Hospital gait clinics need a wearable exoskeleton that helps adults walk again over ordinary floor after a stroke or spinal injury. It adds torque at the hips and knees while the patient walks on crutches and a therapist steadies them from behind. The patient stands on their own legs and wears their own flat shoes.

One unit serves many patients a day, so a therapist must refit it between sessions in about ten minutes. It must go between parallel bars, let the patient sit down in it, and bear daily wiping with disinfectant. The therapist must be able to cut all drive power with one push, and change the battery without a workshop.

This is a premium product: fit and safety come before cost, but the clinic still compares prices. The maker is a small medical-device firm with machining, sheet work, printing, electronics assembly and painting. It has outside suppliers for castings, mouldings, profiles, gears, springs, sewing and heat treatment.

| Target or limit | Value |
|---|---|
| Yearly volume | 50 |
| Wearer | up to 100 kg, 1,000 N on one foot |
| Torque at each hip and knee | 15 N m lasting, 30 N m peak |
| Joint speed | 250 deg/s |
| Hip travel | 25° back to 110° forward |
| Knee travel | straight to 100° bent |
| Ankle | free, 15° each way |
| Hip to knee | 360 to 410 mm |
| Knee to ankle | 350 to 420 mm |
| Wearer's back to hip joint | 95 to 120 mm |
| Width adjustment at the hips | 100 mm in total |
| Width over the hip units | 620 mm at most |
| Mass with battery | 22 kg at most |
| Running time | 2 h |
| Therapist's steadying pull | 300 N on one side |
| Standards | IEC 60601-1, IEC 80601-2-78 |

## Design

**1. The patient's weight stays out of the frame.** The 1,000 N goes from the shoe through a foot plate to the floor. The leg frames carry the joint torque and the machine's own weight, 19.7 kg × 9.81 = 193 N, at worst all on one leg. They can therefore be slim aluminium bars outside the leg.

**2. Rotary drives on the joint axes.** A linear actuator along the thigh is slimmer. Over the hip's 135° its crank ends 67.5° off centre, where cos 67.5° = 0.38, so it needs 2.6 times the force there. Driving the knee by belt from the hip saves mass low down, but the belt path changes with every thigh length. Each joint gets its own drive, and all four are alike.

**3. Small motor, three spur stages.**
- At 5:1 the motor would have to give about 3 N m. A 100:1 strain-wave gear at 70% efficiency needs 15/(100 × 0.7) = 0.21 N m and is hard to turn from the leg.
- A flat 70 W motor gives 0.13 N m lasting and 0.26 N m peak. Stages of 16:88, 12:66 and 12:60 make 151.25:1. With 10% lost, the joint gets 17 and 35 N m.
- The last mesh sees 35 N m/30 mm = 1,170 N. On module 1 teeth 9 mm wide that is about 1,170/(9 × 1 × 0.3) = 430 N/mm² at the root, so both gears are case-hardened 16MnCr5.
- The train runs up from the joint, with the motor 93 mm above the axis. That leaves room over the output for the absolute encoder, joint board and servo module. At the hip the train leans back 35°, towards the pelvic frame.
- The output runs in a 6806 and a 6902, 24 mm apart. Tooth force and a 14 N m side load together put about 1 kN on the smaller one, under half its static rating.
- The last pinion's shaft runs in a 6900 and a 698, 23 mm apart. At 30 N m its two meshes push with 1,000 and 235 N, which puts (1,000 × 14.5 + 235 × 6.5)/23 = 700 N on the 6900, or 0.73 kN with the radial part. That is at or above the static rating of an 8 × 16 mm bearing; the 6900 is rated at about 1.27 kN. The 698 gets 0.54 kN and is rated at over 0.7 kN.

**4. Arm and hard stops.** The 7075 output arm is held by six M4 screws on a 21 mm circle. At about 4 kN each and 0.15 friction they hold 6 × 4 × 0.15 × 10.5 = 38 N m, and a 4 mm dowel backs them. The arm's 26 mm neck meets urethane-sleeved 8 mm pins one degree beyond the travel. One gear case has the pin holes for hip and knee, left and right. The travel ends at 120° in the hip and 107° in the knee, which leaves 2.7 mm of metal between neighbouring holes and 2.9 mm to the seat of the 6900. With a knee travel of 115° the hole would break into that seat.

**5. One slide section for every length.** Telescoping tubes with pin holes are cheaper, but they set the joint only in steps and need a key against twist. A 32 × 12 mm bar in a 56 × 18.5 mm channel sets any length and turns only by its play. The same pair serves width, depth, thigh and calf.
- At full extension 77, 56, 70 and 63 mm of bar stay engaged.
- The leg bars are weakest across the hinge's own bore: 35 N m/830 mm³ = 42 N/mm².
- A sleeve in a slot stops each slide at both ends. A star knob presses on the bar's edge. At 1 N m by hand it gives about 0.8 kN, which holds some 250 N.

**6. Side hinges for legs that are not straight.** Below each drive the bar swings 10° each way in a fork. Its knob is turned by hand while the angle is set, then tightened with a 5 mm key to 10 N m. I estimate that this holds 14 N m.

**7. A foot that rolls.** The ankle turns freely on a 10 mm shoulder screw in bronze bushes, with stops at 20°. The foot plate is split, and a 1.5 mm polypropylene strip joins heel and toe. Bent 50° over a 22 mm gap, it strains 0.75/25 = 3%. Slots in the strip set the shoe length. The rubber sole also runs under the ear that carries the ankle upright, so the leg's weight goes straight down.

**8. The back unit.** A 10 mm post joins the pelvic beam to a 4 mm back plate, which carries the harness, battery, boards and handles. The handles bolt to bent ears 145 mm long. A 300 N outward pull at the grip bends an ear with about 32 N m: 32,000/387 mm³ = 83 N/mm². The post stays under 150 N/mm² for a backward pull, even with no help from the harness.

**9. Power and cables.** A 36 V, 230 Wh pack at an average 95 W runs 230/95 = 2.4 h. The stop button on top of the pack drops the motor relay. The logic has its own rail from the battery, so the computer stays awake. Two 6 mm looms enter each hip unit and a 7 mm loom goes on to the knee. It crosses the hip in a loop behind it, long enough for full flexion, and a 4 mm sensor lead does the same at the knee.

**10. Making fifty a year**
- Gear cases, lids, arms, hip brackets, ankle blocks: milled 7075, anodised. The bearing bores are held from two dowels.
- Guides and beam: one extruded 6061 profile, sawn and drilled. Each product takes about 1.2 m, so a single die pays.
- Bars, corner blocks, post: milled 6061.
- Gears: turned and hobbed; the output gear, the slow wheel and the shafts are then case-hardened and ground on their seats.
- Covers: printed ABS and PETG, painted. Moulding would need a tool for each of more than a dozen shapes.
- Bands, cuffs, plates: cut flat, then bent or rolled where curved.
- Harness, pads, straps: cut, then sewn, riveted or glued.
- Bought: motors, servo modules, bearings, battery, computer, buckles, knobs, stop button.

**Assembly**
1. Press the bearings into case and lid, fit gears and motor, grease, close.
2. Add encoder, board, servo module, stop pins and arm.
3. Build the pelvic beam and post, then the width bars, corner blocks and depth guides.
4. Slide in the hip units, then add thighs, calves and feet.
5. Lay the leg looms, then fit covers, bands and cuffs.
6. Fit back plate, shells, handles, boards and harness, then back cover and battery.

**Service.** The battery comes out behind a door on two thumb screws. Four screws open the back cover over the boards. Three free a knee cover; a hip cover has two more.

**Check against the brief**

| Target | Verdict |
|---|---|
| 50 a year | met: apart from jigs, the special tooling is one profile die and a pad-forming tool |
| 1,000 N on one foot | met for a single load: flat on the floor it passes straight through; landing on the heel's rear edge, 1,000 N × 56 mm bends the plate with about 115 N/mm², and 6061-T6 yields at 240. Fatigue at the countersunk holes is still to be worked out |
| 15 N m lasting | to be tested: the drive gives 17 N m, but the motor sits under a closed cover. The slow wheel must be case-hardened too: its flanks see about 730 N/mm², too much for soft steel |
| 30 N m peak | reached, but life not shown: the motor gives 35 N m, and at 30 N m the last pinion's bearings carry 0.73 of 1.27 kN and 0.54 of 0.7 kN, but its flanks see about 1,580 N/mm², over the lasting limit of 1,500 |
| 250 deg/s | to be tested: needs 6,300 rpm at the motor, also on a low battery |
| Hip, knee, ankle travel | met: −28 to 120°, −5 to 107°, 20° each way |
| Hip to knee, knee to ankle | met: 324 to 456 mm, 316 to 465 mm |
| Back to hip joint | met: 80 to 135 mm |
| Width adjustment | met, 123 mm |
| Width over hip units | met, 611 mm at the widest |
| Mass | met as drawn, 19.7 kg; brakes, toothed locks and wider feet may add 2.3 kg at most |
| 2 h running | to be tested: 2.4 h if the average stays at the estimated 95 W, but holding the knee brakes open will draw more |
| 300 N steadying pull | not met: ears and post hold by the sums above, but the harness seams are unproven, and a sideways pull that reaches a width lock exceeds its 250 N |
| Ten-minute refit, standards | to be tested |
| Wiping | to be tested: alcohol can craze the acrylic caps, and the foam pads must be closed-cell or sealed |
| Sitting down | to be tested: the joints bend past 90°, but the pelvic cover stands 130 mm behind the back and must clear the chair |
| One-push stop | not met if the one motor relay welds shut: a second in series must be added |
| Battery change | met: two thumb screws, no tools |
| Own flat shoes | not met: only shoes 259 to 281 mm long and under 96 mm wide go in |
| Cost | not costed; to be priced before release |

**Trade-offs and open changes**
- On one foot, 7.6 kg of back unit at 0.21 m already loads the side hinge with 16 N m, more than the 14 N m it should hold, and the other leg adds to it. The harness and the wearer's pelvis must keep the frame level. The hinge needs a toothed lock for the whole load at full width; arm, output bearings and ankle must bear it too.
- The drives have no brakes. Without power the knees can fold, and crutches and therapist must hold the patient. Each knee needs a brake that closes without power and that the therapist can release by hand to seat the patient; its torque, its room under the cover and the load on the gears have to be worked out.
- The stop button is within the therapist's reach, not the patient's.
- The slide locks have little margin over the 193 N, so a hard heel strike may shift them. All slides need toothed locks, sized for heel strike and the 300 N pull, though these set in steps, which must be finer than pin holes allow.
- The width slide can twist about 0.7° in its play.
- The thigh band hangs on one knob and only guides. The cuff below it takes the load.
- Shoes must be 259 to 281 mm long and under 96 mm wide, and changing the length takes a small hex key. Adults' own shoes need wider cups, ankle uprights that clear them and a longer range, to be measured in clinics.
- The broadest patients set the beam's length. A 230 mm beam would leave 374 mm clear between the screw heads on the thigh-band carriers at the widest setting, too little for them. The 280 mm beam gives 424 mm clear and 561 + 50 = 611 mm over the hip units. The narrowest setting leaves 424 − 123 = 301 mm; both ends must be tried on slim and broad patients, also seated.
- The handles leave 85 mm between their legs and only 41 mm of straight grip, which is tight for a large hand; handles and ears must be lengthened.

**Next.** The model below has none of these changes yet.
1. Locks, knee brakes, second relay, handles, gear and heel-plate life: work out, draw, load-test. Pull the harness seams with 300 N. Release waits for all of these.
2. Foot, and the trial of both width settings: release waits for these too, as adults up to 100 kg must fit in their own shoes.

design.py (build123d, millimetres) builds the pieces and their assembly, and ends with product, the parts list, where each made piece names the folder of its shop programs. Its other words: bodies: what moves as one, the first standing still; joins: how the copies of a body hold; joints: a tree, each at 0 in the pose drawn; flexible: thin and springy; stops: copies that meet at the end of a range; couples: gears, screws, belts and cables; cables: drawn only; order: each copy with the way it comes from, and how far; show: about six seconds of the product at work; stands: false if it is held, hung or bolted down; carries: the load of its use; yearly: how many are made in a year; spec: the ratings, loads, sizes and flows of such a product; drives: what moves each axis; balances: it walks, flies, swims or balances; tolerances: datums, sizes and fits that matter, by piece. Part 1 of 3:

FILE: design.py
"""Wearable gait-training exoskeleton with driven hips and knees, adult size.

Leg pieces are drawn in the frame of their joint: X across the link, Y up along it, Z outward from the wearer,
with Z = 0 on the inner face of the gear case. Pieces of the back have Z rearward from the back plate's front.
"""
import math
from collections import namedtuple
from functools import cache

from build123d import *


# ---- Stance
LEAN, PELVIC_DROP = 5.5, 3
STANCE = {"right": dict(hip=-13.5, swing=1.5, knee=10.5, tilt=1.5), "left": dict(hip=13, swing=-6, knee=12.5, tilt=3)}
GAIT_JOINTS = [f"{side} {part}" for side in STANCE for part in ("hip", "knee", "ankle", "toe")]
STRIDE = [(4, 62, 6, 25, 4, 10, 11, 0), (42, 58, 10, 0, -4, 6, 15, 0), (30, 14, -3, 0, -10, 10, 8, 17), (25, 32, 13, 0, -10, 44, -5, 20),
          (10, 29, 20, 5, 18, 66, 10, 0), (-6, 15, 17, 10, 36, 38, 8, 0), (-12, 9, 5, 21, 22, 6, -3, 0)]

# ---- Travel of the axes
HIP_RANGE, KNEE_RANGE, ANKLE_SWING, SIDE_SWING, TOE_BEND = (-28, 120), (-5, 107), 20, 10, 50
THIGH, THIGH_RANGE = 400, (324, 456)
CALF, CALF_RANGE = 412, (316, 465)
HIP_Y, WIDTH_TRAVEL, DEPTH_TRAVEL = 221, (-41, 20.5), (-8, 47)

# ---- Gear train, 151.25 to 1: module, teeth, profile shift
Gear = namedtuple("Gear", "module teeth shift")
MOTOR_PINION, FIRST_WHEEL = Gear(0.5, 16, 0), Gear(0.5, 88, 0)
SECOND_PINION, SECOND_WHEEL = Gear(0.8, 12, 0.3), Gear(0.8, 66, -0.3)
THIRD_PINION, OUTPUT_WHEEL = Gear(1, 12, 0.3), Gear(1, 60, -0.3)
BACKLASH = 0.04
centres = lambda a, b: a.module * (a.teeth + b.teeth) / 2
tip = lambda gear: gear.module * (gear.teeth + 2 + 2 * gear.shift)
SLOW_Y = centres(THIRD_PINION, OUTPUT_WHEEL)
FAST_Y = SLOW_Y + centres(SECOND_PINION, SECOND_WHEEL)
MOTOR_Y = FAST_Y + centres(MOTOR_PINION, FIRST_WHEEL)

# ---- Gear case and lid
FLANGE, FLOOR, STEP, SPLIT, LID_TOP, BOARD_Z = 3, 8, 17.5, 25, 30.5, 37.5
CASE_R, CASE_HALF, CASE_TOP, CASE_CORNER, FLANGE_TOP = 34.5, 32, 120, 28, 85
CASE_HEAD = [(CASE_HALF, FLANGE_TOP, 6.5), (CASE_HALF, CASE_TOP, CASE_CORNER)]
MAIN_BEARING, NOSE_BEARING, PINION_BEARING, SLOW_BEARING, FAST_BEARING = (30, 42, 7), (15, 28, 7), (10, 22, 6), (8, 19, 6), (5, 13, 4)
END_PLAY, LEAD_IN, DOWEL, DOWEL_SLIP = 0.2, 0.4, 3, 3.02
GRIP, K5 = 0.01, 0.005  # interference of the bearings in their bores and on their shafts
LID_SCREWS = [(x, y) for x in (-28.5, 28.5) for y in (21, 50, 82)]
LID_DOWELS = [(-28, 66), (28, 66)]
SCREW_LINE, MOUNT_Y = 22, (50, 92)
MOUNTS = [(x, y) for x in (-SCREW_LINE, SCREW_LINE) for y in MOUNT_Y]
COVER_SCREWS = [(-38.3, 4), (38.3, 4), (27, -27)]
FLANGE_HOLES = COVER_SCREWS + [(-27, -27)]  # one case serves both legs
BOARD_SCREWS = [(-18, -7), (18, -7), (-10, 54), (10, 54)]
MOTOR_SCREWS = [(11 * math.sin(math.radians(a)), MOTOR_Y + 11 * math.cos(math.radians(a))) for a in (0, 120, 240)]  # EC 45 flat: 3 x M3 on 22
MOTOR_PILOT, MOTOR_SHAFT = 14, 4
JOINT_BOARD = [(-29, -14, 14), (29, -14, 14), (29, 70, 3), (-29, 70, 3)]
PCB, SERVO_Y = 1.6, 35

# ---- Turned pieces: where they start, then (diameter, up to)
HUB_END, HUB_BORE, HUB_CIRCLE, HUB_DOWEL, HUB_DOWEL_SLIP, MAGNET, MAGNET_TOP = -4.5, 11, 21, 4, 4.03, (6, 2.5), 35.3
OUTPUT_STEPS = (HUB_END, [(30 + K5, FLOOR), (33, 9), (tip(OUTPUT_WHEEL), 18), (17, SPLIT), (15 + K5, 32)])
HOLDER_STEPS = (26, [(HUB_BORE - 0.05, 32), (13, 35)])
SLOW_STEPS = (2.4, [(10 + K5, FLOOR), (12, 8.5), (tip(THIRD_PINION), 18.5), (9.02, SPLIT), (8 + K5, 30.6)])
FAST_STEPS = (4.4, [(5 + K5, FLOOR), (7.02, 15.5), (8, 18), (tip(SECOND_PINION), 24.5), (7, SPLIT), (5 + K5, 28.6)])
PINION_STEPS, CROSS_PIN_Z = (10, [(tip(MOTOR_PINION), 15.5), (6.6, 21)]), 18.5
Wheel = namedtuple("Wheel", "gear z width bore key key_z key_depth holes hole_circle")
SLOW_WHEEL = Wheel(SECOND_WHEEL, 18.5, 6, 9, 3, 21.6, (1.8, 1.4), 11, 31)  # DIN 6885 key 3 x 3
FAST_WHEEL = Wheel(FIRST_WHEEL, 9.5, 6, 7, 2, 12.2, (1.2, 1), 9, 26)  # DIN 6885 key 2 x 2
KEY_LENGTH = 6

# ---- Output arm, side hinge and hard stops
ARM_Z, ARM_HUB, NECK, FORK, PIVOT, BAR_NOSE, TRUNNION = (-16.5, -2.5), 18, 26, 48, 58, 8, 8
ARM_PILOT, TRUNNION_SEAT, PIVOT_SHOULDER = MAIN_BEARING[0] + 0.04, 3.8, 12
STOP_CIRCLE, STOP_PIN, STOP_DEPTH, STOP_LENGTH, BUFFER = 28, 8, 6, 10, 12
STOP_HOLE, PIN_OVERSIZE = 7.98, 0.01  # the pins are ground to m6, and pressed in
STOP_LEAD = math.degrees(math.asin((NECK + BUFFER) / 2 / STOP_CIRCLE))
HIP_SLANT = 35
HIP_STOPS = (HIP_RANGE[0] - HIP_SLANT - 1 - STOP_LEAD, HIP_RANGE[1] - HIP_SLANT + 1 + STOP_LEAD)
KNEE_STOPS = (-KNEE_RANGE[1] - 1 - STOP_LEAD, -KNEE_RANGE[0] + 1 + STOP_LEAD)
on_stop_circle = lambda angle: (STOP_CIRCLE * math.sin(math.radians(angle)), -STOP_CIRCLE * math.cos(math.radians(angle)))

# ---- Slides: one bar section in one guide section
BAR_W, BAR_T, BAR_MID, GUIDE_W, GUIDE_T, LIP_GAP, SLIDE_PLAY = 32, 12, -9.5, 56, 18.5, 24, 0.2
BAR_Z = (BAR_MID - BAR_T / 2, BAR_MID + BAR_T / 2)
STOP_SLEEVE = (8, 10)
Slide = namedtuple("Slide", "length range bar guide stop lock cuff mounts")
THIGH_SLIDE = Slide(THIGH, THIGH_RANGE, 288, (44, 238), 180, 195, 128, MOUNT_Y)
CALF_SLIDE = Slide(CALF, CALF_RANGE, 298, (22, 230), 179, 186, 108, (30, 62))
CARRIER_SCREWS, SLEEVE_SCREWS = [(-9, -76), (9, -76)], [(0, -96), (0, -124)]
CARRIER_T, CARRIER_FRONT, CARRIER_KNOB, SPACER_T = 12, 44, -102, 4

# ---- Leg covers
COVER_HALF, COVER_TOP, COVER_EDGE, COVER_TAPER, WALL, NEST = 42, 62.5, 15, 7, 2, 2.5
KNEE_COVER_END, SLEEVE_TOP, THIGH_SLEEVE_END, CALF_SLEEVE_END, CALF_TOP, ANKLE_COVER_END = 104, -46, 90, 46, 55, 104
CAP_W, CAP_ENDS, CAP_T, CAP_SINK, RING, DISC = 44, (-22, 84), 1.5, 0.5, 36, 30
THIGH_SLOT, CALF_SLOT, SLOT_W = (106, 146), (50, 146), 11
LEAD_Z, TWIN_LOOM, LOOM, FOOT_LEAD, RING_GROMMET, CORD_GRIP = 44, 6, 7, 4, 3.5, 0.2
THIGH_ENTRY, CALF_ENTRY = (-36.8, -64.7, 30, 155), (-18.5, -62.3, 30, 116)  # x, y, z and bearing of the wall
HIP_EXIT, KNEE_EXIT = (-37, 24, LEAD_Z, 180), (-37, 4, LEAD_Z, 180)
slanted = lambda x, y: tuple(Vector(x, y).rotate(Axis.Z, HIP_SLANT))[:2]
HIP_BACK = -92
HIP_OUTLINE = [(*slanted(-COVER_HALF, -COVER_HALF), COVER_HALF), (*slanted(COVER_HALF, -COVER_HALF), COVER_HALF), (*slanted(COVER_HALF, 112), 12),
               (-14, 178, 24), (HIP_BACK, 196, 24), (*slanted(-COVER_HALF, 100), 30)]
HIP_CROWN, HIP_BLOCK_SLOPE, HIP_SCREWS, HIP_BUTTON, HIP_GROMMET = 108, 10, [(-72, 152), (-48, 152)], (-42, 134), (112, 36)
GROMMET, GROMMET_PITCH = (20, 11), 9

# ---- Pelvis: heights above and distances behind the hip axis
BACK_X, PLATE_T, POST_W, POST_T, POST_Y, SLIDE_Y = -115, 4, 50, 10, (117, 390), 145
BEAM_HALF, BEAM_Z, BEAM_LOCK, BEAM_STOP, BEAM_POST, BEAM_COVER = 140, PLATE_T + POST_T + GUIDE_T, 72, 92, 15, 50
WIDTH_BAR, BLOCK_W, BLOCK_Z = (43, HIP_Y - BAR_T / 2 - GUIDE_T - BAR_MID), 24, (BAR_MID, 37.5)
BLOCK_SCREWS = [(x, WIDTH_BAR[1] - y) for x in (-9, 9) for y in (6, 18)]
DEPTH_GUIDE, DEPTH_STOP, DEPTH_LOCK, DEPTH_MOUNTS, TAIL_END = (108, 184), 117, 159, (150, 176), 211
CORNER_SCREWS = [(x, WIDTH_BAR[1], BACK_X - BEAM_Z + y) for x in (-SCREW_LINE, SCREW_LINE) for y in DEPTH_MOUNTS]
DEPTH_Z = -BAR_MID - BAR_T / 2
SHELL_WALL = 2.5
CORNER_OUTLINE, CORNER_Z, CORNER_GROMMET = [(-225, 100, 40), (-104.5, 100, 14), (-104.5, 214, 14), (-225, 214, 50)], (-76, 24), (-132, 184)
PELVIC_COVER = (149, 104, 210, 105.5)  # half width, bottom, top, depth
LOOM_X, LOOM_Z = 38, (34, 43)

# ---- Backpack
PACK_HALF, PACK_Y, PACK_DEPTH, PACK_CORNER, PACK_SEAM = 124, (260, 612), 70, 45, 420
PACK_PILLARS = [(s * x, y) for s in (-1, 1) for x, y in ((100, 284), (102, 405), (102, 435), (100, 588))]
LID_PILLARS = [(x, y) for x in (-101, 101) for y in (330, 545)]
POST_SCREWS = [(x, y) for x in (-15, 15) for y in (190, 285, 380)]
EAR_X, EAR_Y, EAR_H, EAR_BEND = 118, (335, 480), 42, 5  # the back plate's ears carry the handles
PLATE_WINDOWS = [(0, 526, 120, 46), (0, 582, 120, 20), (0, 432, 56, 40)]
LUMBAR_TONGUE = [(68, 74, 20), (68, 240, 12), (POST_W / 2, 252, 4), (POST_W / 2, 270)]  # the back plate runs on behind the waist belt
HARNESS_SCREWS, SLEEVE_NUT = [(s * x, y) for s in (-1, 1) for x, y in ((54, 90), (54, 226), (74, 386), (76, 570))], (6.5, 5.5)
HANDLE_Y, HANDLE_Z, HANDLE_D, HANDLE_BEND, HANDLE_OUT, HANDLE_BACK = (355, 460), 25, 20, 32, 56, 92
BATTERY, BATTERY_Y, DOCK_X, DOOR_Z, DOOR = (150, 62, 80), 526, 85, 89, (184, 76)
DOCK_SCREWS = [(x, BATTERY_Y + y) for x in (-DOCK_X, DOCK_X) for y in (-24, 24)]
CONNECTOR_Y, CONNECTOR_X = -29, (-10, 10)
CONNECTOR_SCREWS = [(x, BATTERY_Y + CONNECTOR_Y) for x in CONNECTOR_X]
MAIN_BOARD, MAIN_BOARD_Y, COMPUTER_Y, STANDOFF = (130, 80), 335, 432, 16
MAIN_HOLES = [(x, y) for x in (-60, 60) for y in (-35, 35)]
COMPUTER, COMPUTER_HOLES = (100, 72), [(x, y) for x in (-47, 47) for y in (-33, 33)]  # Pico-ITX
STOP_BUTTON, BUTTON_WALL, POWER_SWITCH, PAD_T, PAD_COVER_T, PAD_EDGE = (68, 46), 5, (-55, 40), 22, 2, 4
PAD_CORE = PAD_T - 2 * PAD_COVER_T
PAD_OUTLINE = [(74, 66, 25), (74, 225, 60), (118, 275, 40), (118, 604, 45)]

# ---- Ankle and foot: the foot's x is forward from the ankle, its z up from the floor
ANKLE_Z, FOOT_MID, BLOCK_T, UPRIGHT_Z, SOLE_T, FOOT_PLATE_T = 95, -72, 10, (-11, -1), 11, 5
TREAD = SOLE_T + FOOT_PLATE_T
ANKLE_PIN, ANKLE_BUSH, ANKLE_COVER_SCREWS, FOOT_BOARD_Y = 10, 12, [(-24, 8), (24, 8)], 46
FOOT_BOARD, FOOT_BOARD_HOLES = (34, 40), [(-12, 15), (12, -15)]
HEEL, TOE, FOOT_HALF, CUP_HALF, CUP_WALL, CUP_FLOOR = (-56, 94), (116, 215), 55, 52, 4, 3
UPRIGHT_Y, UPRIGHT_SCREWS = FOOT_MID - sum(UPRIGHT_Z) / 2, (-24, 0, 24)
HEEL_SCREWS, TOE_SCREWS = [(-36, 0), (45, -30), (45, 30)], [(168, -32), (168, 32), (201, 0)]
FLEXURE, FLEXURE_T, FLEXURE_SCREWS, SENSOR_X = (73, 155), 1.5, (83, 126), (0, 176)
FLEXURE_Y, SHOE_TRAVEL, CLAMP_T, CUP_PORT = (-25, 25), 22, 2, (-42, 40, TREAD + 7.5)
HEEL_THREADS, TOE_THREADS = (screws + [(x, y) for y in FLEXURE_Y] for screws, x in zip((HEEL_SCREWS, TOE_SCREWS), FLEXURE_SCREWS))
INSTEP, TOE_STRAP = (4, 44, 54), (129, 27, 55)  # first rivet's x and z, slope of the strap
INSTEP_RIVETS, TOE_RIVETS = (11, 21), (7, 16)  # from the strap's end

# ---- Cuffs: radius round the leg, width of the band
CUFFS, CUFF_FLAT, CUFF_SIDE, CUFF_T, CUFF_PAD_T, STRAP_T = {"thigh": (72, 40), "shin": (64, 48), "ankle": (52, 40)}, 26, 20, 3, 6, 2
SHIN_CUFF_Y, BUCKLE_BASE = -92, 6

PITCH = {2.5: 0.45, 3: 0.5, 4: 0.7, 5: 0.8, 6: 1, 8: 1.25}
CLEAR = {2.2: 2.4, 2.5: 2.9, 2.9: 3.3, 3: 3.4, 4: 4.5, 5: 5.5, 6: 6.6}
PILOT = {2.2: 1.8, 2.9: 2.4}
UP, DOWN = (0, 0, 1), (0, 0, -1)
ON_BASE = (Align.CENTER, Align.CENTER, Align.MIN)


# ==== Features

def facing(spot, way=UP):
    return Plane(spot, z_dir=way).location


def at(spots, z):
    return [(x, y, z) for x, y in spots]


def ring_of(count, circle, start=0):
    return [tuple(Vector(circle / 2, 0).rotate(Axis.Z, start + 360 * k / count))[:2] for k in range(count)]


def drill(spots, way, d, depth, mode=Mode.SUBTRACT):
    with Locations(*[facing(spot, way) for spot in spots]):
        Cylinder(d / 2, depth, align=ON_BASE, mode=mode)


def boss(spots, way, d, height):
    drill(spots, way, d, height, Mode.ADD)


def tap(spots, way, d, depth):
    """A thread, with its core hole three pitches deeper."""
    drill(spots, way, d - PITCH[d], depth + 3 * PITCH[d])
    drill(spots, way, d, depth)


def countersink(spots, way, mouth, hole):
    with Locations(*[facing(spot, way) for spot in spots]):
        Cone(mouth / 2, hole / 2, (mouth - hole) / 2, align=ON_BASE, mode=Mode.SUBTRACT)


def seat(spots, way, d, depth):
    """A close bore with its lead-in."""
    drill(spots, way, d, depth)
    countersink(spots, way, d + 2 * LEAD_IN, d)


def block(xs, ys, zs, mode=Mode.ADD):
    with Locations((min(xs), min(ys), min(zs))):
        Box(*(abs(b - a) for a, b in (xs, ys, zs)), align=Align.MIN, mode=mode)


def slab(sketch, z0, z1, mode=Mode.ADD):
    extrude(Pos(0, 0, z0) * sketch, z1 - z0, dir=UP, mode=mode)


def outline(corners, inset=0):
    """A face through corners (x, y, radius), anticlockwise, drawn in by inset."""
    marks, left = [], lambda v: Vector(-v.Y, v.X)
    for before, here, after in zip(corners[-1:] + corners, corners, corners[1:] + corners[:1]):
        point, radius = Vector(here[:2]), here[2] if len(here) > 2 else 0
        a, b = (point - Vector(before[:2])).normalized(), (Vector(after[:2]) - point).normalized()
        turn = math.atan2(a.cross(b).Z, a.dot(b))
        inward, reach = (left(a) + left(b)).normalized(), math.copysign(radius, turn)
        centre = point + inward * (reach / math.cos(turn / 2))
        if radius and (reach - inset) * turn > 0:
            marks.append([centre - way * (reach - inset) for way in (left(a), inward, left(b))])
        else:
            marks.append([point + inward * (inset / math.cos(turn / 2))])
    with BuildSketch() as sketch:
        with BuildLine():
            for mark, following in zip(marks, marks[1:] + marks[:1]):
                if len(mark) == 3:
                    ThreePointArc(*mark)
                if (mark[-1] - following[0]).length > 1e-4:
                    Line(mark[-1], following[0])
        make_face()
    return sketch.sketch


def oblong(xs, ys, radius=0):
    return [(xs[0], ys[0], radius), (xs[1], ys[0], radius), (xs[1], ys[1], radius), (xs[0], ys[1], radius)]


def patch(x, y, width, height, radius):
    return outline(oblong((x - width / 2, x + width / 2), (y - height / 2, y + height / 2), radius))


def slot(ys, width):
    """A round-ended slot along Y, from end to end."""
    return outline(oblong((-width / 2, width / 2), sorted(ys), width / 2))


def both_sides(right):
    """A symmetric outline from its right half, listed upward."""
    return right + [(-x, *rest) for x, *rest in reversed(right)]


def hull(corners, rim, crown, edge, taper, inset=0):
    """The body of a cover: its outline rises from the rim with a taper to the crown (a height, or y, z and radius downward along Y)."""
    crown = crown if isinstance(crown, list) else [(900, crown), (-900, crown)]
    with BuildPart() as body:
        extrude(Pos(0, 0, rim) * outline(corners, inset), max(point[1] for point in crown) - rim + 5, dir=UP, taper=taper)
        extrude(Plane.YZ * outline([(crown[-1][0], rim - 200), (crown[0][0], rim - 200), *crown], inset), 400, both=True, mode=Mode.INTERSECT)
        roof = [line for face in body.faces() if face.normal_at().Z > 0.6 for line in face.edges()]
        fillet([line for line in roof if roof.count(line) == 1], edge - inset)
    return body.part


def mirrored(piece, plane=Plane.YZ):
    with BuildPart() as other:
        add(mirror(piece, plane, mode=Mode.PRIVATE))
    return other.part


def lengthwise(piece):
    """A long cover lies along X, as it does on the printer's bed."""
    with BuildPart() as turned:
        add(Rot(0, 0, 90) * piece)
    return turned.part


def turned_line(start, steps, edge=0.3):
    """Radius and z along a stepped shaft, with its outer corners broken."""
    points, sizes = [], [0] + [d for d, _ in steps] + [0]
    for k, (d, end) in enumerate(steps):
        points += [(d / 2 - edge, start), (d / 2, start + edge)] if d > sizes[k] + 2 * edge + 0.4 else [(d / 2, start)]
        points += [(d / 2, end - edge), (d / 2 - edge, end)] if d > sizes[k + 2] + 2 * edge + 0.4 else [(d / 2, end)]
        start = end
    return points


def spin(points):
    """Revolves a line of (radius, z), closed along the axis."""
    corners = [(0, points[0][1])] * (points[0][0] > 0) + list(points) + [(0, points[-1][1])] * (points[-1][0] > 0)
    revolve(Plane.XZ * outline(corners), Axis.Z)


def tooth_gaps(gear):
    """What the hob takes from a blank: 20 degree involutes, one tooth on +X."""
    m, z, pressure = gear.module, gear.teeth, math.radians(20)
    base, root, top = m * z / 2 * math.cos(pressure), m * (z / 2 - 1.25 + gear.shift), tip(gear) / 2 + 0.05
    involute = lambda angle: math.tan(angle) - angle
    at_pitch = (math.pi / 2 + 2 * gear.shift * math.tan(pressure) - BACKLASH / m) / z
    half = lambda r: at_pitch + involute(pressure) - involute(math.acos(min(base / r, 1)))
    polar = lambda r, angle: (r * math.cos(angle), r * math.sin(angle))
    foot = root + 0.25 * m
    radii = [foot + (top - foot) * k / 5 for k in range(6)]
    with BuildSketch() as gaps:
        Circle(top + 1)
        with BuildLine():
            for middle in (2 * math.pi * k / z for k in range(z)):
                Spline([polar(r, middle - half(r)) for r in radii])
                Line(polar(top, middle - half(top)), polar(top, middle + half(top)))
                Spline([polar(r, middle + half(r)) for r in reversed(radii)])
                ThreePointArc(polar(foot, middle + half(foot)), polar(root, middle + math.pi / z), polar(foot, middle + 2 * math.pi / z - half(foot)))
        make_face(mode=Mode.SUBTRACT)
    return gaps.sketch


def toothed_span(steps, gear):
    ends = [steps[0]] + [end for _, end in steps[1]]
    return next((a, b) for (d, b), a in zip(steps[1], ends) if d == tip(gear))


# ==== Strips that are cut flat and rolled
# path: (length, 0) or (radius, degrees) along the middle of the sheet; edges: (s, low, high); holes: (s, y, length, width)

Strip = namedtuple("Strip", "t path edges holes", defaults=[()])
run = lambda size, angle: size * math.radians(abs(angle)) if angle else size
length_of = lambda path: sum(run(*part) for part in path)


def along(strip, s, y=0):
    """The frame in the middle of the sheet, s from its start."""
    frame = Pos(0, y, strip.t / 2)
    for size, angle in strip.path:
        share = max(0, min(s / run(size, angle), 1))
        centre = Pos(0, 0, math.copysign(size, angle))
        frame *= centre * Rot(0, -angle * share, 0) * centre.inverse() if angle else Pos(size * share, 0, 0)
        s -= run(size, angle)
    return frame


def even_edges(path, width, corner=3):
    end, half = length_of(path), width / 2
    return [(0, corner - half, half - corner), (corner, -half, half), (end - corner, -half, half), (end, corner - half, half - corner)]


def rolled(strip):
    def section(s):
        a, b = next((a, b) for a, b in zip(strip.edges, strip.edges[1:]) if s <= b[0] + 1e-6)
        low, high = (u + (v - u) * (s - a[0]) / (b[0] - a[0]) for u, v in zip(a[1:], b[1:]))
        return along(strip, s) * Wire.make_polygon([(0, y, z * strip.t / 2) for y, z in ((low, -1), (high, -1), (high, 1), (low, 1))])

    stretches, start = [], 0
    for size, angle in strip.path:
        end = start + run(size, angle)
        stops = [start] + [s for s, *_ in strip.edges if start + 0.01 < s < end - 0.01] + [end]
        for a, b in zip(stops, stops[1:]):
            count = 3 + int(abs(angle) * (b - a) / (end - start) / 8) if angle else 1
            stretches.append(Solid.make_loft([section(a + (b - a) * k / count) for k in range(count + 1)], ruled=not angle))
        start = end
    with BuildPart() as sheet:
        add(stretches)
        for s, y, length, width in strip.holes:
            extrude(along(strip, s, y) * patch(0, 0, length, width, min(length, width) / 2), strip.t / 2 + 2, both=True, mode=Mode.SUBTRACT)
    return sheet.part


def cuff_strips(kind):
    """Band, pad and strap of a cuff, and where the band's mounting face lies along it."""
    radius, width = CUFFS[kind]
    corner, inside = radius - CUFF_FLAT, (CUFF_T + CUFF_PAD_T) / 2
    path = [(CUFF_SIDE, 0), (corner, 90), (2 * CUFF_FLAT, 0), (corner, 90), (CUFF_SIDE, 0), (radius, 45)]
    middle, front = length_of(path[:2]) + CUFF_FLAT, length_of(path[:4]) + CUFF_SIDE / 2
    drop = CARRIER_SCREWS[0][1] - SHIN_CUFF_Y
    screws = [(x, y) for x, _ in CARRIER_SCREWS for y in (-drop, drop)] if kind == "shin" else [(-SCREW_LINE, 0), (SCREW_LINE, 0)]
    holes = [(middle + x, y, CLEAR[4], CLEAR[4]) for x, y in screws] + [(CUFF_SIDE / 2, 0, 4.1, 4.1), (front, 0, CLEAR[4], CLEAR[4])]
    access = [(middle, 0, 7, 15)] * (kind == "shin")  # to the calf cover's upper screw
    band = Strip(CUFF_T, path, even_edges(path, width), holes + access)
    path = [(corner - inside, 90), (CUFF_SIDE, 0), (radius - inside, 180), (CUFF_SIDE, 0), (corner - inside, 90)]
    pad = Strip(CUFF_PAD_T, path, even_edges(path, width + 18), [(length_of(path[:k]) + CUFF_SIDE / 2, 0, 10, 10) for k in (1, 3)])
    path = [(CUFF_SIDE, 0), (radius + (CUFF_T + STRAP_T + BUCKLE_BASE) / 2, 180), (CUFF_SIDE + 14, 0)]
    strap = Strip(STRAP_T, path, even_edges(path, 25), [(CUFF_SIDE / 2, 0, 4.1, 4.1)])
    return band, pad, strap, middle, front


def binding(reach, radius, rivets):
    path = [(reach, 0), (radius, 90), (CUP_HALF + STRAP_T / 2 - radius - 1, 0)]
    return Strip(STRAP_T, path, [(0, -6, 6), (5, -11, 11), (22, -11, 11), (reach - 4, -19, 19), (length_of(path[:2]) - 12, -19, 19),
                                 (length_of(path[:2]), -12.5, 12.5), (length_of(path), -12.5, 12.5)], [(s, 0, 4.1, 4.1) for s in rivets])


def flexure(angle):
    gap = TOE[0] - HEEL[1]
    path = [(HEEL[1] - FLEXURE[0], 0), (gap / math.radians(angle) if angle else gap, angle), (FLEXURE[1] - TOE[0], 0)]
    return Strip(FLEXURE_T, path, even_edges(path, 80, 4),  # the slots set the shoe size
                 [(x - FLEXURE[0] + travel / 2, y, CLEAR[4] + travel, CLEAR[4]) for x, travel in zip(FLEXURE_SCREWS, (0, SHOE_TRAVEL)) for y in FLEXURE_Y])


def belt(t, half_width, depth, back, radii, gap, half_edges):
    """An open ring from the buckle round the back; half_edges run from the buckle to the spine."""
    front, rear = radii
    half = [(half_width - front - gap, 0), (front, 90), (depth - front - rear, 0), (rear, 90)]
    path = half + [(2 * back, 0)] + half[::-1]
    return Strip(t, path, half_edges + [(length_of(path) - s, low, high) for s, low, high in reversed(half_edges)])


INSTEP_STRAP, TOE_STRAP_HALF = binding(68, 35, INSTEP_RIVETS), binding(43, 35, TOE_RIVETS)
BAND_PATH = [(19, 0), (35, 50), (75, -85)]
THIGH_BAND = Strip(4, BAND_PATH, [(0, -115, -89), (3, -118, -86), (36, -118, -86), (54, -130, -94), (86, -170, -112), (136, -176, -118),
                                  (length_of(BAND_PATH), -168, -126)], [(9.5, CARRIER_KNOB, 6.5, 14), (104, -144, 24, 5), (104, -144, 6, 26)])
BAND_PAD = Strip(6, [(70, -73)], [(0, -144, -94), (22, -176, -107), (68, -182, -113), (run(70, 73), -176, -120)])
HARNESS_X = BACK_X + PAD_T
CHEST_DEPTH, ARMPIT = 200, math.radians(84)
SHOULDER_PATH = [(30, 0), (85, 90), (CHEST_DEPTH - 180, 0), (95, 90), (45, 0), (70, 84), ((CHEST_DEPTH - 84 * (1 - math.cos(ARMPIT))) / math.sin(ARMPIT), 0), (14, -84), (18, 0)]
SHOULDER_STRAP = Strip(5, SHOULDER_PATH, [(0, 30, 88), (30, 34, 92), (165, 68, 126), (330, 80, 138), (380, 86, 142), (450, 118, 162), (480, 138, 163),
                                          (510, 138, 163), (606, 88, 113), (length_of(SHOULDER_PATH), 88, 113)])
SHOULDER_Y, CHEST_Y, RIB_Y, WAIST_Y = 532, 538, 305, 124
RIB_BELT = belt(3, 160, 205, 70, (100, 90), 11, [(0, -19, 19), (18, -19, 19), (30, -24, 24), (150, -22, 28), (210, -28, 62), (282, 0, 88), (360, 14, 88)])
WAIST_BELT = belt(5, 136, 182, 66, (85, 70), 30, [(0, -24, 24), (16, -38, 38), (110, -40, 40), (180, -54, 52), (265, -46, 62)])


# ==== Drive

def case_outline():
    waist = math.sqrt(CASE_R ** 2 - CASE_HALF ** 2)
    with BuildSketch() as sketch:
        Circle(CASE_R)
        add(outline([(-CASE_HALF, 0), (CASE_HALF, 0), (CASE_HALF, CASE_TOP, CASE_CORNER), (-CASE_HALF, CASE_TOP, CASE_CORNER)]))
        fillet([corner for corner in sketch.vertices() if abs(corner.Y - waist) < 0.01], 10)
    return sketch.sketch


def gear_room(*circles):
    with BuildSketch() as sketch:
        for y, radius in circles:
            with Locations((0, y)):
                Circle(radius)
    return sketch.sketch


BEARING_SEATS = [(0, MAIN_BEARING, NOSE_BEARING), (SLOW_Y, PINION_BEARING, SLOW_BEARING), (FAST_Y, FAST_BEARING, FAST_BEARING)]


def make_gear_case():
    rooms = [(0, tip(OUTPUT_WHEEL) / 2 + 0.8), (FAST_Y, tip(FIRST_WHEEL) / 2 + 0.8), (MOTOR_Y + 3, 17)]
    with BuildPart() as case:
        slab(case_outline(), 0, SPLIT)
        slab(outline(both_sides([(COVER_HALF, -COVER_HALF, COVER_HALF), (COVER_HALF, FLANGE_TOP, 3), *CASE_HEAD])), 0, FLANGE)
        slab(gear_room(*rooms, (SLOW_Y, 16)), FLOOR, SPLIT, Mode.SUBTRACT)
        slab(gear_room((SLOW_Y, tip(SECOND_WHEEL) / 2 + 0.8)), STEP, SPLIT, Mode.SUBTRACT)
        drill([(0, MOTOR_Y + 3, FLOOR)], DOWN, 30, FLOOR - FLANGE)
        for y, (bore, outside, width), _ in BEARING_SEATS:
            seat([(0, y, FLOOR)], DOWN, outside - GRIP, width)
            drill([(0, y, FLOOR)], DOWN, outside - 3, width + (0.5 if y else 1))  # the shoulder bears on the outer ring alone
        tap(at(LID_SCREWS, SPLIT), DOWN, 3, 6)
        drill(at(LID_DOWELS, SPLIT), DOWN, DOWEL, 6)
        tap(at(MOUNTS, 0), UP, 4, 9.5)
        drill(at([on_stop_circle(side * a) for a in HIP_STOPS + KNEE_STOPS for side in (-1, 1)], 0), UP, STOP_HOLE, STOP_DEPTH)  # stop pins of hip and knee, left and right
        drill(at(FLANGE_HOLES, 0), UP, CLEAR[2.2], FLANGE)
    return case.part


def make_gear_lid():
    with BuildPart() as lid:
        slab(case_outline(), SPLIT, LID_TOP)
        with BuildSketch(Plane.XY.offset(LID_TOP)) as dome:
            Circle(18)
            with Locations(*BOARD_SCREWS[:2]):
                Circle(3)
            fillet([corner for corner in dome.vertices() if abs(Vector(corner).length - 18) < 0.01 and corner.Y < -1], 2.5)
        extrude(amount=3.5)
        boss([(0, SLOW_Y, LID_TOP)], UP, 22, 2)
        boss(at(BOARD_SCREWS, LID_TOP), UP, 6, BOARD_Z - LID_TOP)
        for y, _, (bore, outside, width) in BEARING_SEATS:
            seat([(0, y, SPLIT)], UP, outside - GRIP, width + END_PLAY)
            drill([(0, y, SPLIT)], UP, outside - 4, width + (0.5 if y else 3))
        drill([(0, MOTOR_Y, SPLIT)], UP, MOTOR_PILOT, LID_TOP - SPLIT)
        drill(at(LID_SCREWS + MOTOR_SCREWS, SPLIT), UP, CLEAR[3], LID_TOP - SPLIT)
        drill(at(LID_DOWELS, SPLIT), UP, DOWEL_SLIP, LID_TOP - SPLIT)
        tap(at(BOARD_SCREWS, BOARD_Z), DOWN, 2.5, 5.5)
    return lid.part


DOWEL_SPOT = (*ring_of(6, HUB_CIRCLE, 30)[0], HUB_END)


def output_line(steps):
    """The corner above the hardened wheel is rounded."""
    root = (steps[1][3][0] / 2, steps[1][2][1])
    return [(*corner, 0.5) if corner == root else corner for corner in turned_line(*steps)]


def make_output_gear():
    span = toothed_span(OUTPUT_STEPS, OUTPUT_WHEEL)
    with BuildPart() as gear:
        spin(output_line(OUTPUT_STEPS))
        slab(tooth_gaps(OUTPUT_WHEEL), *span, Mode.SUBTRACT)
        drill([(0, 0, HUB_END)], UP, HUB_BORE, BOARD_Z)
        drill([DOWEL_SPOT], UP, HUB_DOWEL_SLIP, 6)
        tap(at(ring_of(6, HUB_CIRCLE), HUB_END), UP, 4, 10)
        drill(at(ring_of(6, 42.5, 30), span[0]), UP, 8, span[1] - span[0])
    return gear.part


MAGNET_SEAT = MAGNET[0] + 0.1, HOLDER_STEPS[1][-1][1] - MAGNET_TOP + MAGNET[1]


def make_magnet_holder():
    """Keeps the encoder's magnet clear of the steel shaft, which would draw off its field."""
    with BuildPart() as holder:
        spin(turned_line(*HOLDER_STEPS))
        drill([(0, 0, HOLDER_STEPS[1][-1][1])], DOWN, *MAGNET_SEAT)
    return holder.part


def lay_shaft(steps, pinion, wheel):
    with BuildPart() as shaft:
        spin(turned_line(*steps))
        start, end = toothed_span(steps, pinion)
        slab(tooth_gaps(pinion), start - 1, end, Mode.SUBTRACT)  # the hob runs out over the shoulder
        keyseat = Plane.YZ.offset(wheel.bore / 2 - wheel.key_depth[0]) * patch(0, wheel.key_z, wheel.key, KEY_LENGTH, wheel.key / 2)
        extrude(keyseat, wheel.key, dir=(1, 0, 0), mode=Mode.SUBTRACT)
    return shaft.part


def wheel_steps(wheel):
    return wheel.z, [(tip(wheel.gear), wheel.z + wheel.width)]


def spur_wheel(wheel):
    span = wheel.z, wheel.z + wheel.width
    with BuildPart() as part:
        spin(turned_line(*wheel_steps(wheel)))
        slab(tooth_gaps(wheel.gear), *span, Mode.SUBTRACT)
        drill([(0, 0, wheel.z)], UP, wheel.bore, wheel.width)
        block((0, wheel.bore / 2 + wheel.key_depth[1]), (-wheel.key / 2, wheel.key / 2), span, Mode.SUBTRACT)
        drill(at(ring_of(6, wheel.hole_circle, 30), wheel.z), UP, wheel.holes, wheel.width)
    return part.part


def make_slow_shaft():
    return lay_shaft(SLOW_STEPS, THIRD_PINION, SLOW_WHEEL)


def make_fast_shaft():
    return lay_shaft(FAST_STEPS, SECOND_PINION, FAST_WHEEL)


def make_slow_wheel():
    return spur_wheel(SLOW_WHEEL)


def make_fast_wheel():
    return spur_wheel(FAST_WHEEL)


def make_motor_pinion():
    with BuildPart() as pinion:
        spin(turned_line(*PINION_STEPS, 0.2))
        slab(tooth_gaps(MOTOR_PINION), *toothed_span(PINION_STEPS, MOTOR_PINION), Mode.SUBTRACT)
        drill([(0, 0, 0)], UP, MOTOR_SHAFT, SPLIT)
        drill([(5, 0, CROSS_PIN_Z)], (-1, 0, 0), 1.5, 10)
    return pinion.part


def make_output_arm():
    swing = math.radians(SIDE_SWING)
    root = -PIVOT + BAR_NOSE * math.cos(swing) + BAR_T / 2 * math.sin(swing)  # the bar's end meets it at full swing
    with BuildPart() as arm:
        with BuildSketch(Plane.XY.offset(ARM_Z[0])) as shape:
            Circle(ARM_HUB)
            add(outline(both_sides([(FORK / 2, -PIVOT - BAR_NOSE, 2), (FORK / 2, -42, 6), (NECK / 2, -33, 10), (NECK / 2, 0)])))
            fillet([corner for corner in shape.vertices() if -15 < corner.Y < -10], 7)
            add(outline(oblong((-BAR_W / 2 - 0.05, BAR_W / 2 + 0.05), (-2 * PIVOT, root), 3.5)), mode=Mode.SUBTRACT)
        extrude(amount=ARM_Z[1] - ARM_Z[0])
        seat([(0, 0, ARM_Z[1])], DOWN, ARM_PILOT, ARM_Z[1] - HUB_END)
        drill(at(ring_of(6, HUB_CIRCLE), ARM_Z[0]), UP, CLEAR[4], 14)
        drill(at(ring_of(6, HUB_CIRCLE), ARM_Z[0]), UP, 8, 4.5)
        drill([DOWEL_SPOT], DOWN, HUB_DOWEL_SLIP, 5)
        drill([(FORK / 2, -PIVOT, BAR_MID)], (-1, 0, 0), TRUNNION, FORK)
    return arm.part


def sleeve(outside, bore, length):
    with BuildPart() as part:
        spin(turned_line(0, [(outside, length)]))
        drill([(0, 0, 0)], UP, bore, length)
    return part.part


PIVOT_BUSH, STOP_BUFFER = (TRUNNION - 0.03, 6.1, TRUNNION_SEAT + 7.5), (BUFFER, STOP_PIN + 0.1, STOP_LENGTH - 1)


def make_pivot_bush():
    return sleeve(*PIVOT_BUSH)


def make_stop_sleeve():
    return sleeve(STOP_SLEEVE[0], 4, STOP_SLEEVE[1])


def make_stop_buffer():
    return sleeve(*STOP_BUFFER)


def make_joint_board():
    with BuildPart() as board:
        slab(outline(JOINT_BOARD), 0, PCB)
        drill(at(BOARD_SCREWS, 0), UP, 2.7, PCB)
    return board.part


# ==== Slides

GUIDE_SECTION = both_sides([(GUIDE_W / 2, -GUIDE_T, 2), (GUIDE_W / 2, 0, 1), (LIP_GAP / 2, 0, 0.5), (LIP_GAP / 2, BAR_Z[1] + SLIDE_PLAY, 0.5),
                            (BAR_W / 2 + SLIDE_PLAY, BAR_Z[1] + SLIDE_PLAY, 0.4), (BAR_W / 2 + SLIDE_PLAY, BAR_Z[0] - SLIDE_PLAY, 0.4)])
on_walls = lambda ys, z: [(x, y, z) for x in (-SCREW_LINE, SCREW_LINE) for y in ys]


def guide(ends, stops, locks):
    """A length of the guide section, with holes for stop screws in its web and threads for lock knobs in its walls."""
    extrude(Plane.XZ.offset(-ends[0]) * outline(GUIDE_SECTION), ends[1] - ends[0], dir=(0, 1, 0))
    drill([(0, y, -GUIDE_T) for y in stops], UP, CLEAR[4], GUIDE_T)
    drill([(GUIDE_W / 2, y, BAR_MID) for y in locks], (-1, 0, 0), 6, GUIDE_W)


def stop_slot(a, b):
    """The slot in which a stop sleeve travels from a to b."""
    ends = min(a, b) - STOP_SLEEVE[0] / 2, max(a, b) + STOP_SLEEVE[0] / 2
    return outline(oblong((-4.4, 4.4), ends, 4))


def leg_guide(slide):
    with BuildPart() as part:
        guide(slide.guide, [slide.stop], [slide.lock])
        drill(on_walls(slide.mounts, -GUIDE_T), UP, CLEAR[4], GUIDE_T)
        drill(on_walls(slide.mounts, -GUIDE_T), UP, 8, GUIDE_T - 12)
        tap(on_walls([slide.cuff], -GUIDE_T), UP, 4, 10)
    return part.part


def leg_bar(slide):
    with BuildPart() as bar:
        slab(outline(oblong((-BAR_W / 2, BAR_W / 2), (-slide.bar, BAR_NOSE - PIVOT), 4)), *BAR_Z)
        slab(stop_slot(*(slide.stop - length for length in slide.range)), *BAR_Z, Mode.SUBTRACT)
        for side in (-1, 1):
            drill([(side * BAR_W / 2, -PIVOT, BAR_MID)], (-side, 0, 0), TRUNNION, TRUNNION_SEAT)
        drill([(BAR_W / 2, -PIVOT, BAR_MID)], (-1, 0, 0), 6, BAR_W)
        drill(at(CARRIER_SCREWS, BAR_Z[0]), UP, 4, BAR_T)
        drill(at(SLEEVE_SCREWS, BAR_Z[0]), UP, CLEAR[2.9], BAR_T)
        drill(at(SLEEVE_SCREWS, BAR_Z[0]), UP, 6.5, BAR_T - 4)
    return bar.part


def make_thigh_guide():
    return leg_guide(THIGH_SLIDE)


def make_calf_guide():
    return leg_guide(CALF_SLIDE)


def make_thigh_bar():
    return leg_bar(THIGH_SLIDE)


def make_calf_bar():
    return leg_bar(CALF_SLIDE)


# ==== Pelvis

def make_pelvic_beam():
    with BuildPart() as beam:
        guide((-BEAM_HALF, BEAM_HALF), (-BEAM_STOP, BEAM_STOP), (-BEAM_LOCK, BEAM_LOCK))
        drill(on_walls((-BEAM_POST, BEAM_POST), -GUIDE_T), UP, 5, GUIDE_T)
        drill(on_walls((-BEAM_COVER, BEAM_COVER), -GUIDE_T), UP, CLEAR[2.9], GUIDE_T)
    return beam.part


def make_width_bar():
    with BuildPart() as bar:
        slab(outline(oblong((-BAR_W / 2, BAR_W / 2), WIDTH_BAR, 1)), *BAR_Z)
        slab(stop_slot(*(BEAM_STOP - travel for travel in WIDTH_TRAVEL)), *BAR_Z, Mode.SUBTRACT)
        drill(at(BLOCK_SCREWS, BAR_Z[0]), UP, CLEAR[4], BAR_T)
    return bar.part


def make_corner_block():
    ys = WIDTH_BAR[1] - BLOCK_W, WIDTH_BAR[1]
    with BuildPart() as part:
        block((-GUIDE_W / 2, GUIDE_W / 2), ys, BLOCK_Z)
        block((-BAR_W / 2 - 0.05, BAR_W / 2 + 0.05), ys, BAR_Z, Mode.SUBTRACT)
        tap(at(BLOCK_SCREWS, BAR_Z[1]), UP, 4, 9.5)
        tap(CORNER_SCREWS, (0, -1, 0), 4, 13)
        extrude(Plane.XZ.offset(-ys[0]) * patch(0, 23, 30, 20, 7), BLOCK_W, dir=(0, 1, 0), mode=Mode.SUBTRACT)
    return part.part


def make_depth_guide():
    with BuildPart() as part:
        guide(DEPTH_GUIDE, [DEPTH_STOP], [DEPTH_LOCK])
        drill(on_walls(DEPTH_MOUNTS, -GUIDE_T), UP, CLEAR[4], GUIDE_T)
        drill(on_walls([DEPTH_STOP], -GUIDE_T), UP, CLEAR[2.9], GUIDE_T)
    return part.part


def make_hip_bracket():
    """Carries the hip drive; its tail is the bar of the depth slide."""
    low, high = SLIDE_Y - BAR_W / 2, SLIDE_Y + BAR_W / 2
    with BuildPart() as bracket:
        slab(outline([(*slanted(-29, 42), 6), (*slanted(29, 42), 6), (*slanted(29, 112), 20), (-38, high, 8), (-TAIL_END, high, 3), (-TAIL_END, low, 3),
                      (-85, low, 7), (*slanted(-29, 104), 10)]), -BAR_T, 0)
        slab(Pos(0, SLIDE_Y) * Rot(0, 0, 90) * stop_slot(*(DEPTH_STOP + travel for travel in DEPTH_TRAVEL)), -BAR_T, 0, Mode.SUBTRACT)
        slab(Rot(0, 0, HIP_SLANT) * patch(0, 72, 26, 38, 10), -BAR_T, 0, Mode.SUBTRACT)
        slab(patch(-62, 116, 24, 40, 10), -BAR_T, 0, Mode.SUBTRACT)
        drill(at([slanted(*spot) for spot in MOUNTS], 0), DOWN, CLEAR[4], BAR_T)
        drill(at(HIP_SCREWS, 0), DOWN, CLEAR[2.9], BAR_T)
    return bracket.part


BEAM_SCREWS = [(x, SLIDE_Y + y) for x in (-BEAM_POST, BEAM_POST) for y in (-SCREW_LINE, SCREW_LINE)]


def make_back_post():
    with BuildPart() as post:
        slab(outline(oblong((-POST_W / 2, POST_W / 2), (POST_Y[0] - 2, POST_Y[1]), 4)), PLATE_T, PLATE_T + POST_T)
        slab(slot((295, 370), 22), PLATE_T, PLATE_T + POST_T, Mode.SUBTRACT)
        drill(at(BEAM_SCREWS, PLATE_T), UP, CLEAR[5], POST_T)
        drill(at(BEAM_SCREWS, PLATE_T), UP, 10, 5)
        drill(at(POST_SCREWS, PLATE_T), UP, 5, POST_T)
    return post.part


PELVIC_SCREWS = [(x, SLIDE_Y + y) for x in (-BEAM_COVER, BEAM_COVER) for y in (-SCREW_LINE, SCREW_LINE)]


def make_pelvic_cover():
    half, low, high, depth = PELVIC_COVER
    section = [(low, -20), (high, -20), (high, depth, 46), (low, depth, 46)]
    with BuildPart() as cover:
        extrude(Plane.YZ * outline(section), half, both=True)
        extrude(Plane.YZ * outline(section, SHELL_WALL), half, both=True, mode=Mode.SUBTRACT)
        boss(at(PELVIC_SCREWS, BEAM_Z), UP, 9, depth - BEAM_Z)
        extrude(Plane.YZ * outline(section), half, both=True, mode=Mode.INTERSECT)
        split(bisect_by=Plane.XY.offset(BEAM_Z - GUIDE_T))
        drill(at(PELVIC_SCREWS, BEAM_Z), UP, PILOT[2.9], 9)
        for side in (-1, 1):
            drill([(side * BEAM_LOCK, high, BEAM_Z + BAR_MID)], (0, -1, 0), 8, 6)
            extrude(Plane.XZ.offset(-high) * patch(side * LOOM_X, sum(LOOM_Z) / 2, 16, 22, 7), 6, both=True, mode=Mode.SUBTRACT)
    return cover.part


@cache
def make_corner_cover_right():
    body = hull(CORNER_OUTLINE, *CORNER_Z, 12, 0)
    pillars = [(-DEPTH_STOP, SLIDE_Y + y, DEPTH_Z) for y in (-SCREW_LINE, SCREW_LINE)]
    with BuildPart() as cover:
        add(body)
        add(hull(CORNER_OUTLINE, *CORNER_Z, 12, 0, SHELL_WALL), mode=Mode.SUBTRACT)
        boss(pillars, UP, 8, CORNER_Z[1] - DEPTH_Z - 1)
        drill(pillars, UP, PILOT[2.9], 9)
        block((-110, -100), (SLIDE_Y - BAR_W / 2 - 1, SLIDE_Y + BAR_W / 2 + 1), (CORNER_Z[0], 1), Mode.SUBTRACT)  # the hip bracket's tail passes
        drill([(-DEPTH_LOCK, 220, -BAR_T / 2)], (0, -1, 0), 8, 20)
        slab(patch(*CORNER_GROMMET, *GROMMET, GROMMET[1] / 2), 15, CORNER_Z[1], Mode.SUBTRACT)
    return cover.part


def make_corner_cover_left():
    return mirrored(make_corner_cover_right())


# ==== Leg covers

def cap_outline(grow=0):
    return slot((CAP_ENDS[0] - grow, CAP_ENDS[1] + grow), CAP_W + 2 * grow)


def entry_place(entry, f=1):
    """Where a cable goes through the wall of a cover; Z points out."""
    x, y, z, bearing = entry
    return Pos(f * x, y, z) * Rot(0, 0, 90 + f * (bearing - 90)) * Rot(0, 90 - COVER_TAPER, 0)


def drive_cover(corners, crown, turn, outlet, lead):
    """The shell over a drive whose case is turned by this angle, with its screw bosses and the seat of the joint cap."""
    body = hull(corners, FLANGE, crown, COVER_EDGE, COVER_TAPER)
    bosses = at([tuple(Vector(spot).rotate(Axis.Z, turn))[:2] for spot in COVER_SCREWS], FLANGE)
    with BuildPart() as cover:
        add(body)
        add(hull(corners, FLANGE, crown, COVER_EDGE, COVER_TAPER, WALL), mode=Mode.SUBTRACT)
        with BuildPart():
            boss(bosses, UP, 6, 10)
            add(hull(corners, FLANGE, crown, COVER_EDGE, COVER_TAPER, WALL / 2), mode=Mode.INTERSECT)
        drill(bosses, UP, PILOT[2.2], 8)
        slab(Rot(0, 0, turn) * cap_outline(0.2), COVER_TOP - CAP_SINK, COVER_TOP + 1, Mode.SUBTRACT)
        drill([(0, 0, COVER_TOP)], DOWN, DISC + 2, WALL + 1)  # light reaches the ring
        with Locations(Rot(0, 0, turn) * entry_place(outlet)):
            Cylinder(lead / 2 + RING_GROMMET, 10, mode=Mode.SUBTRACT)
    return cover.part


def hip_button_place(f=1):
    return Pos(0, HIP_CROWN, COVER_TOP) * Rot(-HIP_BLOCK_SLOPE, 0, 0) * Pos(f * HIP_BUTTON[0], HIP_BUTTON[1] - HIP_CROWN)


def hip_grommet_place(f=1):
    return Pos(f * HIP_BACK, HIP_GROMMET[0], FLANGE) * Rot(0, f * COVER_TAPER, 0) * Plane((0, 0, HIP_GROMMET[1] - FLANGE), (0, 1, 0), (-f, 0, 0)).location


@cache
def make_hip_cover_right():
    crown = [(HIP_CROWN + 300, COVER_TOP - 300 * math.tan(math.radians(HIP_BLOCK_SLOPE))), (HIP_CROWN, COVER_TOP, 80), (-300, COVER_TOP)]
    with BuildPart() as cover:
        add(drive_cover(HIP_OUTLINE, crown, HIP_SLANT, HIP_EXIT, LOOM))
        with BuildPart() as pillars:
            boss(at(HIP_SCREWS, FLANGE), UP, 8, COVER_TOP)
            extrude(hip_button_place() * patch(0, 0, 21, 21, 4), -6)
            add(hull(HIP_OUTLINE, FLANGE, crown, COVER_EDGE, COVER_TAPER, WALL / 2), mode=Mode.INTERSECT)
        drill(at(HIP_SCREWS, FLANGE), UP, PILOT[2.9], 10)
        extrude(hip_button_place() * patch(0, 0, 17, 17, 2), 4, both=True, mode=Mode.SUBTRACT)
        extrude(hip_grommet_place() * patch(0, 0, *GROMMET, GROMMET[1] / 2), 4, both=True, mode=Mode.SUBTRACT)
    return cover.part


def make_hip_cover_left():
    return mirrored(make_hip_cover_right())


def make_hip_liner():
    """Closes the hip cover above the gear case."""
    with BuildPart() as liner:
        slab(outline(HIP_OUTLINE), 0, FLANGE)
        slab(Rot(0, 0, HIP_SLANT) * outline(both_sides([(60, -60), (60, FLANGE_TOP), *CASE_HEAD]), -0.5), 0, FLANGE, Mode.SUBTRACT)
        drill(at(HIP_SCREWS, 0), UP, CLEAR[2.9], FLANGE)
    return liner.part


ROUND_END = both_sides([(COVER_HALF, -COVER_HALF, COVER_HALF), (COVER_HALF, 200, 30)])


@cache
def make_knee_cover_right():
    with BuildPart() as cover:
        add(drive_cover(ROUND_END, COVER_TOP, 0, KNEE_EXIT, FOOT_LEAD))
        split(bisect_by=Plane.XZ.offset(-KNEE_COVER_END))
    return cover.part


def make_knee_cover_left():
    return mirrored(make_knee_cover_right())


def leg_sleeve(corners, top, edge, end, window, scale, half, entry, lead):
    """A cover that is screwed to a leg bar and open at its lower end, with a recess for the slot insert, a length scale and a hole for the grommet."""
    rim = FLANGE + 0.5
    with BuildPart() as cover:
        add(hull(corners, rim, top, edge, COVER_TAPER))
        add(hull(corners, rim, top, edge, COVER_TAPER, WALL), mode=Mode.SUBTRACT)
        split(bisect_by=Plane.XZ.offset(-end), keep=Keep.BOTTOM)
        boss(at(SLEEVE_SCREWS, BAR_Z[1]), UP, 11, top - 1 - BAR_Z[1])
        drill(at(SLEEVE_SCREWS, BAR_Z[1]), UP, PILOT[2.9], 12)
        slab(slot((window[0] - 0.2, window[1] + 0.2), SLOT_W + 0.4), top - 1, top, Mode.SUBTRACT)
        with Locations(Pos(half, 0, rim) * Rot(0, -COVER_TAPER, 0)):
            with Locations(*[(0, y, 14) for y in scale]):
                Box(1, 1.2, 10, mode=Mode.SUBTRACT)
        with Locations(entry_place(entry)):
            Cylinder(lead / 2 + RING_GROMMET, 10, mode=Mode.SUBTRACT)
    return cover.part


@cache
def make_thigh_cover_right():
    half, end = COVER_HALF - NEST, THIGH_SLEEVE_END - THIGH
    corners = both_sides([(half, end - 80, 25), (half, end + 110, 300), (COVER_HALF + 1, SLEEVE_TOP, 30)])
    window, scale = [y - THIGH for y in THIGH_SLOT], range(end + 4, end + 95, 10)
    return lengthwise(leg_sleeve(corners, COVER_TOP - NEST, COVER_EDGE - NEST, end, window, scale, half, THIGH_ENTRY, LOOM))


def make_thigh_cover_left():
    return mirrored(make_thigh_cover_right(), Plane.XZ)


@cache
def make_calf_cover_right():
    end = CALF_SLEEVE_END - CALF
    corners = [(-COVER_HALF, end - 80, 25), (COVER_HALF, end - 80, 25), (COVER_HALF, SLEEVE_TOP, 24), (8, SLEEVE_TOP, 40), (-COVER_HALF, SLEEVE_TOP - 24, 24)]
    window, scale = [y - CALF for y in CALF_SLOT], range(end + 10, end + 111, 10)
    return lengthwise(leg_sleeve(corners, CALF_TOP, COVER_EDGE, end, window, scale, COVER_HALF, CALF_ENTRY, FOOT_LEAD))


def make_calf_cover_left():
    return mirrored(make_calf_cover_right(), Plane.XZ)

def make_ankle_cover():
    with BuildPart() as cover:
        add(hull(ROUND_END, FLANGE + 0.5, CALF_TOP, COVER_EDGE, COVER_TAPER, NEST))
        add(hull(ROUND_END, FLANGE + 0.5, CALF_TOP, COVER_EDGE, COVER_TAPER, NEST + WALL), mode=Mode.SUBTRACT)
        split(bisect_by=Plane.XZ.offset(-ANKLE_COVER_END))
        with BuildPart() as pillars:
            boss(at(ANKLE_COVER_SCREWS, BLOCK_T), UP, 9, CALF_TOP)
            add(hull(ROUND_END, FLANGE + 0.5, CALF_TOP, COVER_EDGE, COVER_TAPER, NEST + WALL / 2), mode=Mode.INTERSECT)
        drill(at(ANKLE_COVER_SCREWS, BLOCK_T), UP, PILOT[2.9], 12)
    return cover.part


def flat(sketch, thickness, holes=(), d=0):
    with BuildPart() as part:
        slab(sketch, 0, thickness)
        if holes:
            drill(at(holes, 0), UP, d, thickness)
    return part.part


def make_joint_cap():
    return flat(cap_outline(), CAP_T, [(0, 0)], RING + 0.2)


LIGHT_RING = (RING, 2, DISC, 1)  # outside, height, recess, its depth


def make_light_ring():
    with BuildPart() as ring:
        spin(turned_line(0, [LIGHT_RING[:2]]))
        drill([(0, 0, LIGHT_RING[1])], DOWN, *LIGHT_RING[2:])
    return ring.part


def make_cap_disc():
    return flat(patch(0, 0, DISC - 0.2, DISC - 0.2, DISC / 2 - 0.1), 1)


def make_thigh_slot_insert():
    return flat(slot(THIGH_SLOT, SLOT_W), 1)


def make_calf_slot_insert():
    return flat(slot(CALF_SLOT, SLOT_W), 1)


def make_hip_inlay():
    return flat(patch(0, 0, 14, 14, 1.5), 1.5)


# ==== Bands and cuffs

def make_band_carrier():
    top = CARRIER_SCREWS[0][1] + 8
    with BuildPart() as carrier:
        slab(outline([(-16, top - 16, 3), (30, top - 16, 4), (30, CARRIER_KNOB - 14, 3), (CARRIER_FRONT, CARRIER_KNOB - 14, 1), (CARRIER_FRONT, top - 8, 3),
                      (24, top, 10), (-16, top, 3)]), 0, CARRIER_T)
        drill(at(CARRIER_SCREWS, 0), UP, CLEAR[4], CARRIER_T)
        drill([(CARRIER_FRONT, CARRIER_KNOB, CARRIER_T / 2)], (-1, 0, 0), 6, CARRIER_FRONT - 30)
    return carrier.part


def make_cuff_spacer():
    return flat(patch(0, CARRIER_SCREWS[0][1], BAR_W, 16, 3), SPACER_T, CARRIER_SCREWS, CLEAR[4])


def make_thigh_band_right():
    return rolled(THIGH_BAND)


def make_thigh_band_left():
    return mirrored(rolled(THIGH_BAND), Plane.XZ)


def make_band_pad_right():
    return rolled(BAND_PAD)


def make_band_pad_left():
    return mirrored(rolled(BAND_PAD), Plane.XZ)


def make_thigh_cuff():
    return rolled(cuff_strips("thigh")[0])


def make_thigh_cuff_pad():
    return rolled(cuff_strips("thigh")[1])


def make_thigh_cuff_strap():
    return rolled(cuff_strips("thigh")[2])


def make_shin_cuff():
    return rolled(cuff_strips("shin")[0])


def make_shin_cuff_pad():
    return rolled(cuff_strips("shin")[1])


def make_shin_cuff_strap():
    return rolled(cuff_strips("shin")[2])


def make_ankle_cuff():
    return rolled(cuff_strips("ankle")[0])


def make_ankle_cuff_pad():
    return rolled(cuff_strips("ankle")[1])


def make_ankle_cuff_strap():
    return rolled(cuff_strips("ankle")[2])


# ==== Ankle and foot

ANKLE_STOPS = [on_stop_circle(side * (ANKLE_SWING + STOP_LEAD)) for side in (-1, 1)]
FOOT_BOARD_SCREWS = [(x, FOOT_BOARD_Y + y) for x, y in FOOT_BOARD_HOLES]


def make_ankle_block():
    with BuildPart() as part:
        slab(outline(both_sides([(35, -35, 35), (35, 12, 20), (GUIDE_W / 2, 32, 20), (GUIDE_W / 2, 70, 5)])), 0, BLOCK_T)
        boss([(0, 0, BLOCK_T)], UP, 16, 3)
        boss(at(FOOT_BOARD_SCREWS, BLOCK_T), UP, 7, 3)
        drill(at(FOOT_BOARD_SCREWS, 0), UP, 3, BLOCK_T + 3)
        slab(patch(0, 46, 24, 16, 6), 0, BLOCK_T, Mode.SUBTRACT)
        drill([(0, 0, 0)], UP, 8, BLOCK_T + 3)
        drill(on_walls(CALF_SLIDE.mounts, 0), UP, 4, BLOCK_T)
        drill(at(ANKLE_STOPS, 0), UP, STOP_HOLE, BLOCK_T)
        drill(at(ANKLE_COVER_SCREWS, 0), UP, CLEAR[2.9], BLOCK_T)
    return part.part
